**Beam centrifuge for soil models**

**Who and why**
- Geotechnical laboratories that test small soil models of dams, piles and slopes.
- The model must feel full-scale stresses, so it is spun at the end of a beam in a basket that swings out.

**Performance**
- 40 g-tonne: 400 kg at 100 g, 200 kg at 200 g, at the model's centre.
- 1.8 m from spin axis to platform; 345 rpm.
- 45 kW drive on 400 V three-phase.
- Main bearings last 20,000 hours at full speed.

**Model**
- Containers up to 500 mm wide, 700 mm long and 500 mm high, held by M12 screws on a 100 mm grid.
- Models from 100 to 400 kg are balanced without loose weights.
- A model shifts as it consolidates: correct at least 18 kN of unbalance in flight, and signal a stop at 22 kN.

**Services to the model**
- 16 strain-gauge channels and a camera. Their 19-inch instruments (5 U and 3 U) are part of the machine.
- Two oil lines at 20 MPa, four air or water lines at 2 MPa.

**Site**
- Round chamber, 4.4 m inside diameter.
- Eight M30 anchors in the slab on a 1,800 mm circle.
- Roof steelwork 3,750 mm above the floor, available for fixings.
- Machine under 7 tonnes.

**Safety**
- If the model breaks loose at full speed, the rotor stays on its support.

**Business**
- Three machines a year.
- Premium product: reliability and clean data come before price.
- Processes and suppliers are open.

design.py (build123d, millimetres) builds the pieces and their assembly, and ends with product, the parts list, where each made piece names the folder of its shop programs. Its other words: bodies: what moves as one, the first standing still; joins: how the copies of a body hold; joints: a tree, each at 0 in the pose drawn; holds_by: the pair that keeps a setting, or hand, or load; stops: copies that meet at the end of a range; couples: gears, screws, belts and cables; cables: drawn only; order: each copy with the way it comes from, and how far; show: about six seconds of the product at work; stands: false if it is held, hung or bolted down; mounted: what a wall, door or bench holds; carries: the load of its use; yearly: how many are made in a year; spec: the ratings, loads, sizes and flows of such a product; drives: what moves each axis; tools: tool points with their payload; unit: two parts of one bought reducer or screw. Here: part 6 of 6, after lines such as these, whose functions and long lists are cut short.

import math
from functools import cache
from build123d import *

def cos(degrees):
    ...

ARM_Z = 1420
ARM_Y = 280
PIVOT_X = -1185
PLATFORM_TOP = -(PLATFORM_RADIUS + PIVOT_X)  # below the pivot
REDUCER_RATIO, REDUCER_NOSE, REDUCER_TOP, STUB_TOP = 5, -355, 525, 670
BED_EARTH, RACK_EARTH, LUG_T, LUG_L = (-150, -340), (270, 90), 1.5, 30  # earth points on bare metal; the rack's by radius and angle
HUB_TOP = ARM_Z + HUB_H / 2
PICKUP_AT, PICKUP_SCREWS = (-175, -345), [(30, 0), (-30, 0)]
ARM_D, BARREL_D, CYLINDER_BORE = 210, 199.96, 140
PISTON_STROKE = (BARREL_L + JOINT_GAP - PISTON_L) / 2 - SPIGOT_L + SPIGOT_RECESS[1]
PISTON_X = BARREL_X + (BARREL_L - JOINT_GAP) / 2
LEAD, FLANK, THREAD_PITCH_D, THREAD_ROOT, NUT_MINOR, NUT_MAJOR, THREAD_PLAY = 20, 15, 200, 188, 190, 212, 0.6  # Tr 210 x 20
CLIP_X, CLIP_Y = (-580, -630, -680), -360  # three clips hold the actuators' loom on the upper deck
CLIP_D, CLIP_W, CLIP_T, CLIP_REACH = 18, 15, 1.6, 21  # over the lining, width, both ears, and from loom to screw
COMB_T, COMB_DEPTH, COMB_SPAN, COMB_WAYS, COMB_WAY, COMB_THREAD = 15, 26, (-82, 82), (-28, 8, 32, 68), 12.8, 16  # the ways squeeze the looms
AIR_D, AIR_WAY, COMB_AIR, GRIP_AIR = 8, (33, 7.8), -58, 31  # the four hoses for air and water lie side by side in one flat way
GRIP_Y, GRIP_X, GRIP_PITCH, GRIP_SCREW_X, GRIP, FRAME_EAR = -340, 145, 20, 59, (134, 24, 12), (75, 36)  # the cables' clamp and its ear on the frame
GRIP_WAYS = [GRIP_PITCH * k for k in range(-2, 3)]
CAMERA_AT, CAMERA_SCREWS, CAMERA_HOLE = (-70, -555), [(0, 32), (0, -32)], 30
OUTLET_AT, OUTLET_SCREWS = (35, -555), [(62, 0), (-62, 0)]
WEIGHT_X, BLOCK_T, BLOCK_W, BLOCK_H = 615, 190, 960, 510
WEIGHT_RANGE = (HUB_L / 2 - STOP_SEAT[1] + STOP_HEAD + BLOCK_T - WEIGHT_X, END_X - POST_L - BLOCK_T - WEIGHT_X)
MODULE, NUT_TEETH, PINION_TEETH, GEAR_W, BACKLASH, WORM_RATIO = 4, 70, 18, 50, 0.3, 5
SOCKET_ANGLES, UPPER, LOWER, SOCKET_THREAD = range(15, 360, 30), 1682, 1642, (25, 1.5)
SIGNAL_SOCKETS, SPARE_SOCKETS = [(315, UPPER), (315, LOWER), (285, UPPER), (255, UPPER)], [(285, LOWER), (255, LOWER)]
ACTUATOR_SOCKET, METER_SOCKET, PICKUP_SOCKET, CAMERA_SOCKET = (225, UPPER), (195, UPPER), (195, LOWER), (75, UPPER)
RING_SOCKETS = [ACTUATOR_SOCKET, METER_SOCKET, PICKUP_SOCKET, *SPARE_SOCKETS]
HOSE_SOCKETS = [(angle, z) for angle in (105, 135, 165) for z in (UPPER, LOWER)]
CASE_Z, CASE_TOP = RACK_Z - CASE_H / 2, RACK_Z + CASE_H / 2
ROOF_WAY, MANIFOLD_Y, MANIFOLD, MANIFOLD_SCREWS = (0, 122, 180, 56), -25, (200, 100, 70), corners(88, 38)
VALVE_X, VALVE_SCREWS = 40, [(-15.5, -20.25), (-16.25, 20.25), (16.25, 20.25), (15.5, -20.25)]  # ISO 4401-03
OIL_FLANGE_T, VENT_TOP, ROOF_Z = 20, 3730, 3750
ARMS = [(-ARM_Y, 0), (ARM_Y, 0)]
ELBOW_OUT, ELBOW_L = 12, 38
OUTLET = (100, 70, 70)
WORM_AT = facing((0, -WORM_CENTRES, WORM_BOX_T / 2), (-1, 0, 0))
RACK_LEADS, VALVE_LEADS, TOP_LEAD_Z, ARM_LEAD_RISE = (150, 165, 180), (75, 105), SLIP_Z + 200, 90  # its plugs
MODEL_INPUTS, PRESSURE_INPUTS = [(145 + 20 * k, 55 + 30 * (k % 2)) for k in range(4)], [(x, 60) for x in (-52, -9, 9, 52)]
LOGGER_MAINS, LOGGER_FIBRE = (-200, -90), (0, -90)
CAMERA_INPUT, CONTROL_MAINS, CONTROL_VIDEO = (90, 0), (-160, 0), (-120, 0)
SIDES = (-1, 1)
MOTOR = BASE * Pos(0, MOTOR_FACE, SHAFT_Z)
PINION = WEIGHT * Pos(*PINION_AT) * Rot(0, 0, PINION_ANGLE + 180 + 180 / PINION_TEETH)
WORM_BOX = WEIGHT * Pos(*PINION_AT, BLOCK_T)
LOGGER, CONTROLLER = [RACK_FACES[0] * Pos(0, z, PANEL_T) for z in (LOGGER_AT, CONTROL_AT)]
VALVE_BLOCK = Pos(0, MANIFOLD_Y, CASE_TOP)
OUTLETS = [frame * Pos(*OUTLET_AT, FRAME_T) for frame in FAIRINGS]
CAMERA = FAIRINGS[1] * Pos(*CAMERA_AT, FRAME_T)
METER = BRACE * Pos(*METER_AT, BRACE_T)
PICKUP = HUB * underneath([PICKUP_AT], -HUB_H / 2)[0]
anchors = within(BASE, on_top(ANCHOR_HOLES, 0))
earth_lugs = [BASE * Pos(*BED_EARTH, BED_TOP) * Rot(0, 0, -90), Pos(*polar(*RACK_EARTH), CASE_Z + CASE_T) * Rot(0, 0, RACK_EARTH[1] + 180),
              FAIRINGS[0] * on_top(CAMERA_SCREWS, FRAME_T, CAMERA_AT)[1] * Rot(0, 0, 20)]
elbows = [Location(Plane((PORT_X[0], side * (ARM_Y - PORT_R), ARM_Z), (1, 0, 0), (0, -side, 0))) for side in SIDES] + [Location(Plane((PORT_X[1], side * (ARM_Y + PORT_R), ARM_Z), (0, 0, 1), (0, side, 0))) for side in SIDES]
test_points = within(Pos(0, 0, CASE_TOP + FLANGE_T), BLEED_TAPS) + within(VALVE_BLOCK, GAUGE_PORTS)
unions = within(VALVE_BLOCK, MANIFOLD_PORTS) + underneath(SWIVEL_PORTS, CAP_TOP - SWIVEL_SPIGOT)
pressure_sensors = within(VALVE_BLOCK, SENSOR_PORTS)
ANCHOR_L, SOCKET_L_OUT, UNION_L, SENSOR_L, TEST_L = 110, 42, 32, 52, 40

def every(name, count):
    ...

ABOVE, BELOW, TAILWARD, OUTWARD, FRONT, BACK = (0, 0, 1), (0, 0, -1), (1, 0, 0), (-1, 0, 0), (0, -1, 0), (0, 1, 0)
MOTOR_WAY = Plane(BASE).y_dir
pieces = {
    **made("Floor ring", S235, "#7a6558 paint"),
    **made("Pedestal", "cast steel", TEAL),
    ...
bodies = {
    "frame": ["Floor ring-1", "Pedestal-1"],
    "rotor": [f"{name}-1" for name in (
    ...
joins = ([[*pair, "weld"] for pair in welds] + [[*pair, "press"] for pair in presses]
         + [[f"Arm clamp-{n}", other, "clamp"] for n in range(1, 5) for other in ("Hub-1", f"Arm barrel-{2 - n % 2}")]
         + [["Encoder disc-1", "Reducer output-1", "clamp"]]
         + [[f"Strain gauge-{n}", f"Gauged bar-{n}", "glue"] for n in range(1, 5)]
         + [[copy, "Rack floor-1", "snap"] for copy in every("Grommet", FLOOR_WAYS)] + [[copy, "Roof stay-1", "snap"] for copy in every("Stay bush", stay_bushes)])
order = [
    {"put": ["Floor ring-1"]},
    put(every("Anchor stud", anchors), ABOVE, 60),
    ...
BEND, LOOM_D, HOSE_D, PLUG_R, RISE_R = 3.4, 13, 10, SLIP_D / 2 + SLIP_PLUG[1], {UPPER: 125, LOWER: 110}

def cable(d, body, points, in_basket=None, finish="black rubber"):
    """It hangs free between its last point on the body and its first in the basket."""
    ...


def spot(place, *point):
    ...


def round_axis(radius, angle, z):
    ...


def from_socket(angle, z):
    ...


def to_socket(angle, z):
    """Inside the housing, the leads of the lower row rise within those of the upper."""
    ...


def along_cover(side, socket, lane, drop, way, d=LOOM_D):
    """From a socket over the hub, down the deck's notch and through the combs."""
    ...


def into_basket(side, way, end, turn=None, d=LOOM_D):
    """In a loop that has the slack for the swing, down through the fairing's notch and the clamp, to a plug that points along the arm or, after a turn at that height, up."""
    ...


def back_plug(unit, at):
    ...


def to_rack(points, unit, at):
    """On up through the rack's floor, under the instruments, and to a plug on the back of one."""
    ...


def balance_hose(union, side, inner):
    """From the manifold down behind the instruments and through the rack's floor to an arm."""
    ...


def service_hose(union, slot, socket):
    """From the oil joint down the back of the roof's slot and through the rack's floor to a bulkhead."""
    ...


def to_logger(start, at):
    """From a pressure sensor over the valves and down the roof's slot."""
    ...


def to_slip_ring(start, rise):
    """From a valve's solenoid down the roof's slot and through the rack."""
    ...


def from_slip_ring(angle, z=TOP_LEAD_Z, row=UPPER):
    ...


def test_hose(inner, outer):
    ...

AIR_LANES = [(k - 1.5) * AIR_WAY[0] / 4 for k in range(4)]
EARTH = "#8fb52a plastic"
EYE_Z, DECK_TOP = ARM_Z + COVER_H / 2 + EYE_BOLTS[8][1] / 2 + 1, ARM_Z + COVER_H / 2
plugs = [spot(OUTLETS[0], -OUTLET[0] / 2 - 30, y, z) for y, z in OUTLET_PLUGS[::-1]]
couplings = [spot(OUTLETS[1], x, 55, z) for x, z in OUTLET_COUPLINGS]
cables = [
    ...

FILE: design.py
    cable(6, "rotor", to_rack(to_socket(*CAMERA_SOCKET)[::-1] + [round_axis(RISE_R[UPPER], angle, z) for angle, z in ((CAMERA_SOCKET[0], UPPER + 40), (45, TOP_LEAD_Z))], CONTROLLER, CAMERA_INPUT)),
    *[cable(8, "rotor", to_rack(from_slip_ring(angle), *plug)) for angle, plug in zip(RACK_LEADS, ((CONTROLLER, CONTROL_VIDEO), (CONTROLLER, CONTROL_MAINS), (LOGGER, LOGGER_MAINS)))],
    *[cable(6, "rotor", from_slip_ring(angle, z + ARM_LEAD_RISE, z) + to_socket(angle, z)) for angle, z in RING_SOCKETS],
    cable(4, "rotor", [(0, 23, CASE_Z + 12), (0, 106, CASE_Z + 12), (0, 106, back_plug(LOGGER, LOGGER_FIBRE).Z), back_plug(LOGGER, LOGGER_FIBRE)], finish="orange plastic"),
    # Along the arm to the basket
    *[cable(LOOM_D, "rotor", along_cover(-1, socket, 376 - 20 * k, -238 - 15 * k, COMB_WAYS[k]), into_basket(-1, GRIP_WAYS[k + 1], plugs[k])) for k, socket in enumerate(SIGNAL_SOCKETS)],
    cable(LOOM_D, "rotor", from_socket(*ACTUATOR_SOCKET) + [(-265, -400, EYE_Z), (-420, -400, EYE_Z), *[(x, CLIP_Y, DECK_TOP + CLIP_D / 2) for x in (CLIP_X[0] + 20, CLIP_X[-1] - 20)], (-900, -372, DECK_TOP + 20), (-1080, -385, DECK_TOP + 20), (PIVOT_X, -380, DECK_TOP - 15)],
          into_basket(-1, GRIP_WAYS[0], spot(OUTLETS[0], -25, OUTLET[1] / 2 + 20, 40), GRIP_Y - 45)),
    cable(LOOM_D, "rotor", along_cover(1, CAMERA_SOCKET, 364, -237, COMB_WAYS[3]), into_basket(1, GRIP_WAYS[0], spot(CAMERA, 0, 22, 58), GRIP_Y - 40)),
    *[cable(LOOM_D, "rotor", along_cover(1, HOSE_SOCKETS[k], 342 - 20 * k, -252 - 14 * k, COMB_WAYS[2 - k]), into_basket(1, GRIP_WAYS[k + 1], couplings[k], GRIP_Y - 52 - 14 * k)) for k in range(2)],
    *[cable(AIR_D, "rotor", along_cover(1, HOSE_SOCKETS[k], None, -291 - 1.1 * lane, COMB_AIR - lane, AIR_D), into_basket(1, GRIP_AIR + lane, couplings[k], GRIP_Y - 76 - lane, AIR_D)) for k, lane in enumerate(AIR_LANES, 2)],
    cable(4, "rotor", from_socket(*METER_SOCKET) + [(-282, -110, HUB_TOP), (-282, -110, METER.position.Z), (-600, METER.position.Y, METER.position.Z), spot(METER, 0, 0, 30)]),
    cable(4, "rotor", from_socket(*PICKUP_SOCKET) + [(-272, -116, HUB_TOP), (-272, -116, ARM_Z - 150), (-272, PICKUP_AT[1], PICKUP.position.Z - 25), spot(PICKUP, -23, 0, 25)]),
    # Balancing circuit and the model's fluids
    *[cable(HOSE_D, "rotor", balance_hose(*hose)) for hose in ((0, 1, True), (1, -1, True), (2, -1, False), (3, 1, False))],
    *[cable(HOSE_D, "rotor", [spot(low, 0, 0, out) for out in (UNION_L, 200)] + [spot(high, 0, 0, out) for out in (150, UNION_L)]) for low, high in zip(unions[4:6], unions[12:])],
    *[cable(LOOM_D if k < 2 else AIR_D, "rotor", service_hose(unions[6 + k], 55 - 22 * k, HOSE_SOCKETS[n])) for k, n in enumerate((0, 1, 3, 2, 5, 4))],
    *[cable(4, "rotor", to_logger(spot(sensor, 0, 0, SENSOR_L), at)) for sensor, at in zip(pressure_sensors, PRESSURE_INPUTS)],
    *[cable(5, "rotor", to_slip_ring(spot(VALVE_BLOCK, side * VALVE_X + x, y, MANIFOLD[2] + 82), rise)) for side in SIDES for x, y, rise in ((-4, -62, 40), (4, 62, 22))],
    *[cable(5, "rotor", test_hose(inner, outer)) for inner, outer in zip(test_points[2:], test_points)],
    # Earth of pedestal, rotor and basket
    cable(8, "frame", [spot(earth_lugs[0], *point) for point in ((LUG_L, 0, 5), (LUG_L + 20, 0, 5), (105, 0, 40), (130, 0, 40))], finish=EARTH),
    cable(6, "rotor", [spot(earth_lugs[1], *point) for point in ((LUG_L, 0, 5), (LUG_L + 20, 0, 5), (85, 0, 25), (RACK_EARTH[0] - RISE_R[UPPER], 0, 25))] + from_slip_ring(RACK_EARTH[1])[::-1], finish=EARTH),
    cable(6, "basket", [spot(earth_lugs[2], x, 0, 5) for x in (LUG_L, (OUTLET_AT[0] - OUTLET[0] / 2 - CAMERA_AT[0]) / cos(20))], finish=EARTH),
]

WORM_TURN = 360 / LEAD * NUT_TEETH / PINION_TEETH * WORM_RATIO  # degrees at the wrench for 1 mm of travel
OIL_PRESSURE = 6  # MPa
FLIGHT_PULL = 980000  # N at 345 rpm
PISTON_FORCE = round(OIL_PRESSURE * math.pi * CYLINDER_BORE**2 / 4, -3)

product = {
    "name": "Geotechnical beam centrifuge, 40 g-tonne",
    "yearly": 3,
    "pieces": pieces,
    "bodies": bodies,
    "joins": joins,
    "joints": [
        {"name": "spin", "type": "hinge", "on": "frame", "moves": "rotor", "at": [0, 0, ARM_Z], "axis": [0, 0, 1]},
        {"name": "motor", "type": "hinge", "on": "frame", "moves": "motor shaft", "at": list(MOTOR.position), "axis": list(MOTOR_WAY)},
        {"name": "swing", "type": "hinge", "on": "rotor", "moves": "basket", "at": [PIVOT_X, 0, ARM_Z], "axis": [0, 1, 0], "range": [0, 90], "holds_by": "load"},
        {"name": "counterweight", "type": "slide", "on": "rotor", "moves": "counterweight", "at": [WEIGHT_X, 0, ARM_Z], "axis": [1, 0, 0], "range": list(WEIGHT_RANGE)},
        {"name": "wrench", "type": "hinge", "on": "counterweight", "moves": "worm", "at": list((WORM_BOX * WORM_AT).position), "axis": [0, 1, 0], "range": [mm * WORM_TURN for mm in WEIGHT_RANGE]},
        {"name": "pinion", "type": "hinge", "on": "counterweight", "moves": "pinion", "at": list(PINION.position), "axis": [1, 0, 0]},
        {"name": "near nut", "type": "hinge", "on": "counterweight", "moves": "near nut", "at": [WEIGHT_X, -ARM_Y, ARM_Z], "axis": [1, 0, 0]},
        {"name": "idler", "type": "hinge", "on": "counterweight", "moves": "idler", "at": [WEIGHT_X, 0, ARM_Z], "axis": [1, 0, 0]},
        {"name": "far nut", "type": "hinge", "on": "counterweight", "moves": "far nut", "at": [WEIGHT_X, ARM_Y, ARM_Z], "axis": [1, 0, 0]},
        *[{"name": name, "type": "slide", "on": "rotor", "moves": name, "at": [PISTON_X, y, ARM_Z], "axis": [1, 0, 0], "range": [-PISTON_STROKE, PISTON_STROKE]} for name, (y, _) in zip(("near piston", "far piston"), ARMS)],
    ],
    "stops": [{"joint": "counterweight", "at": WEIGHT_RANGE[0], "between": ["Inner block-1", "Stop bolt-1"]},
              {"joint": "counterweight", "at": WEIGHT_RANGE[1], "between": ["Outer block-1", "Stop post-1"]},
              *[{"joint": name, "at": side * PISTON_STROKE, "between": [f"Balance piston-{n}", f"Arm {end}-{n}"]} for n, name in ((1, "near piston"), (2, "far piston")) for side, end in ((-1, "fork"), (1, "tail"))]],

    "couples": [
        {"follows": "motor", "drive": "spin", "ratio": REDUCER_RATIO, "between": ["Reducer input-1", "Reducer output-1"], "unit": True},
        {"follows": "pinion", "drive": "wrench", "ratio": -1 / WORM_RATIO, "between": ["Worm wheel-1", "Worm-1"], "unit": True},
        {"follows": "near nut", "drive": "pinion", "ratio": -PINION_TEETH / NUT_TEETH, "between": ["Geared nut-1", "Pinion-1"]},
        {"follows": "idler", "drive": "near nut", "ratio": -1, "between": ["Idler-1", "Geared nut-1"]},
        {"follows": "far nut", "drive": "idler", "ratio": -1, "between": ["Geared nut-2", "Idler-1"]},
        {"follows": "counterweight", "drive": "near nut", "ratio": LEAD / 360, "between": ["Arm tail-1", "Geared nut-1"]},
    ],
    "drives": [
        {"joint": "spin", "by": ["Motor-1", "Motor rotor-1"], "rated": 1250, "peak": 1870, "speed": 345 * 6, "brake": False},
        *[{"joint": name, "by": [f"Arm barrel-{n}", f"Balance piston-{n}"], "rated": PISTON_FORCE, "peak": PISTON_FORCE, "speed": 10} for n, name in ((1, "near piston"), (2, "far piston"))],
    ],
    "tools": [{"on": "Platform-1", "at": [PIVOT_X, 0, ARM_Z + PLATFORM_TOP], "payload_kg": 400}],
    "cables": cables,
    "order": order,
    "show": [  # it runs clockwise from above, the basket's nose first
        {"move": {"wrench": 240 * WORM_TURN}, "seconds": 1.5},
        {"move": {"spin": -360, "swing": 90}, "seconds": 2},
        {"move": {"spin": -1080, "near piston": PISTON_STROKE, "far piston": PISTON_STROKE}, "seconds": 2, "steady": True},
        {"move": {"spin": -1440, "swing": 0}, "seconds": 2},
    ],
    # The model at rest; and in flight, the swung basket with its model against the counterweight
    "carries": [{"on": ["Platform-1"], "newtons": 4000}, {"on": every("Pivot pin", 2), "newtons": FLIGHT_PULL, "way": OUTWARD}, {"on": every("Geared nut", 2), "newtons": FLIGHT_PULL, "way": TAILWARD}],
    "stands": False,
    "mounted": ["Floor ring-1", *every("Anchor stud", anchors), "Roof stay-1"],
    "spec": {"grams": 6200000,
             "size": [None, None, ROOF_Z], "volts": 400, "watts": 45000,
             "loads": [{"joint": "spin", "newton_metres": 1870}, {"joint": "wrench", "newton_metres": 50}, {"in": "Arm barrel-1", "bar": 10 * OIL_PRESSURE},
                       {"on": "Hub-1", "newtons": 22000, "way": [-1, 0, 0], "at": [0, 0, ARM_Z]}],  # the unbalance at which it trips
             "flows": [{"of": "oil", "bar": 10 * OIL_PRESSURE, "in": list(spot(elbow, ELBOW_L - 3, 0, ELBOW_OUT)), "out": [elbow.position.X, y, ARM_Z], "bore": 6}
                       for elbow, (y, _) in zip(elbows, 2 * ARMS)]},
}
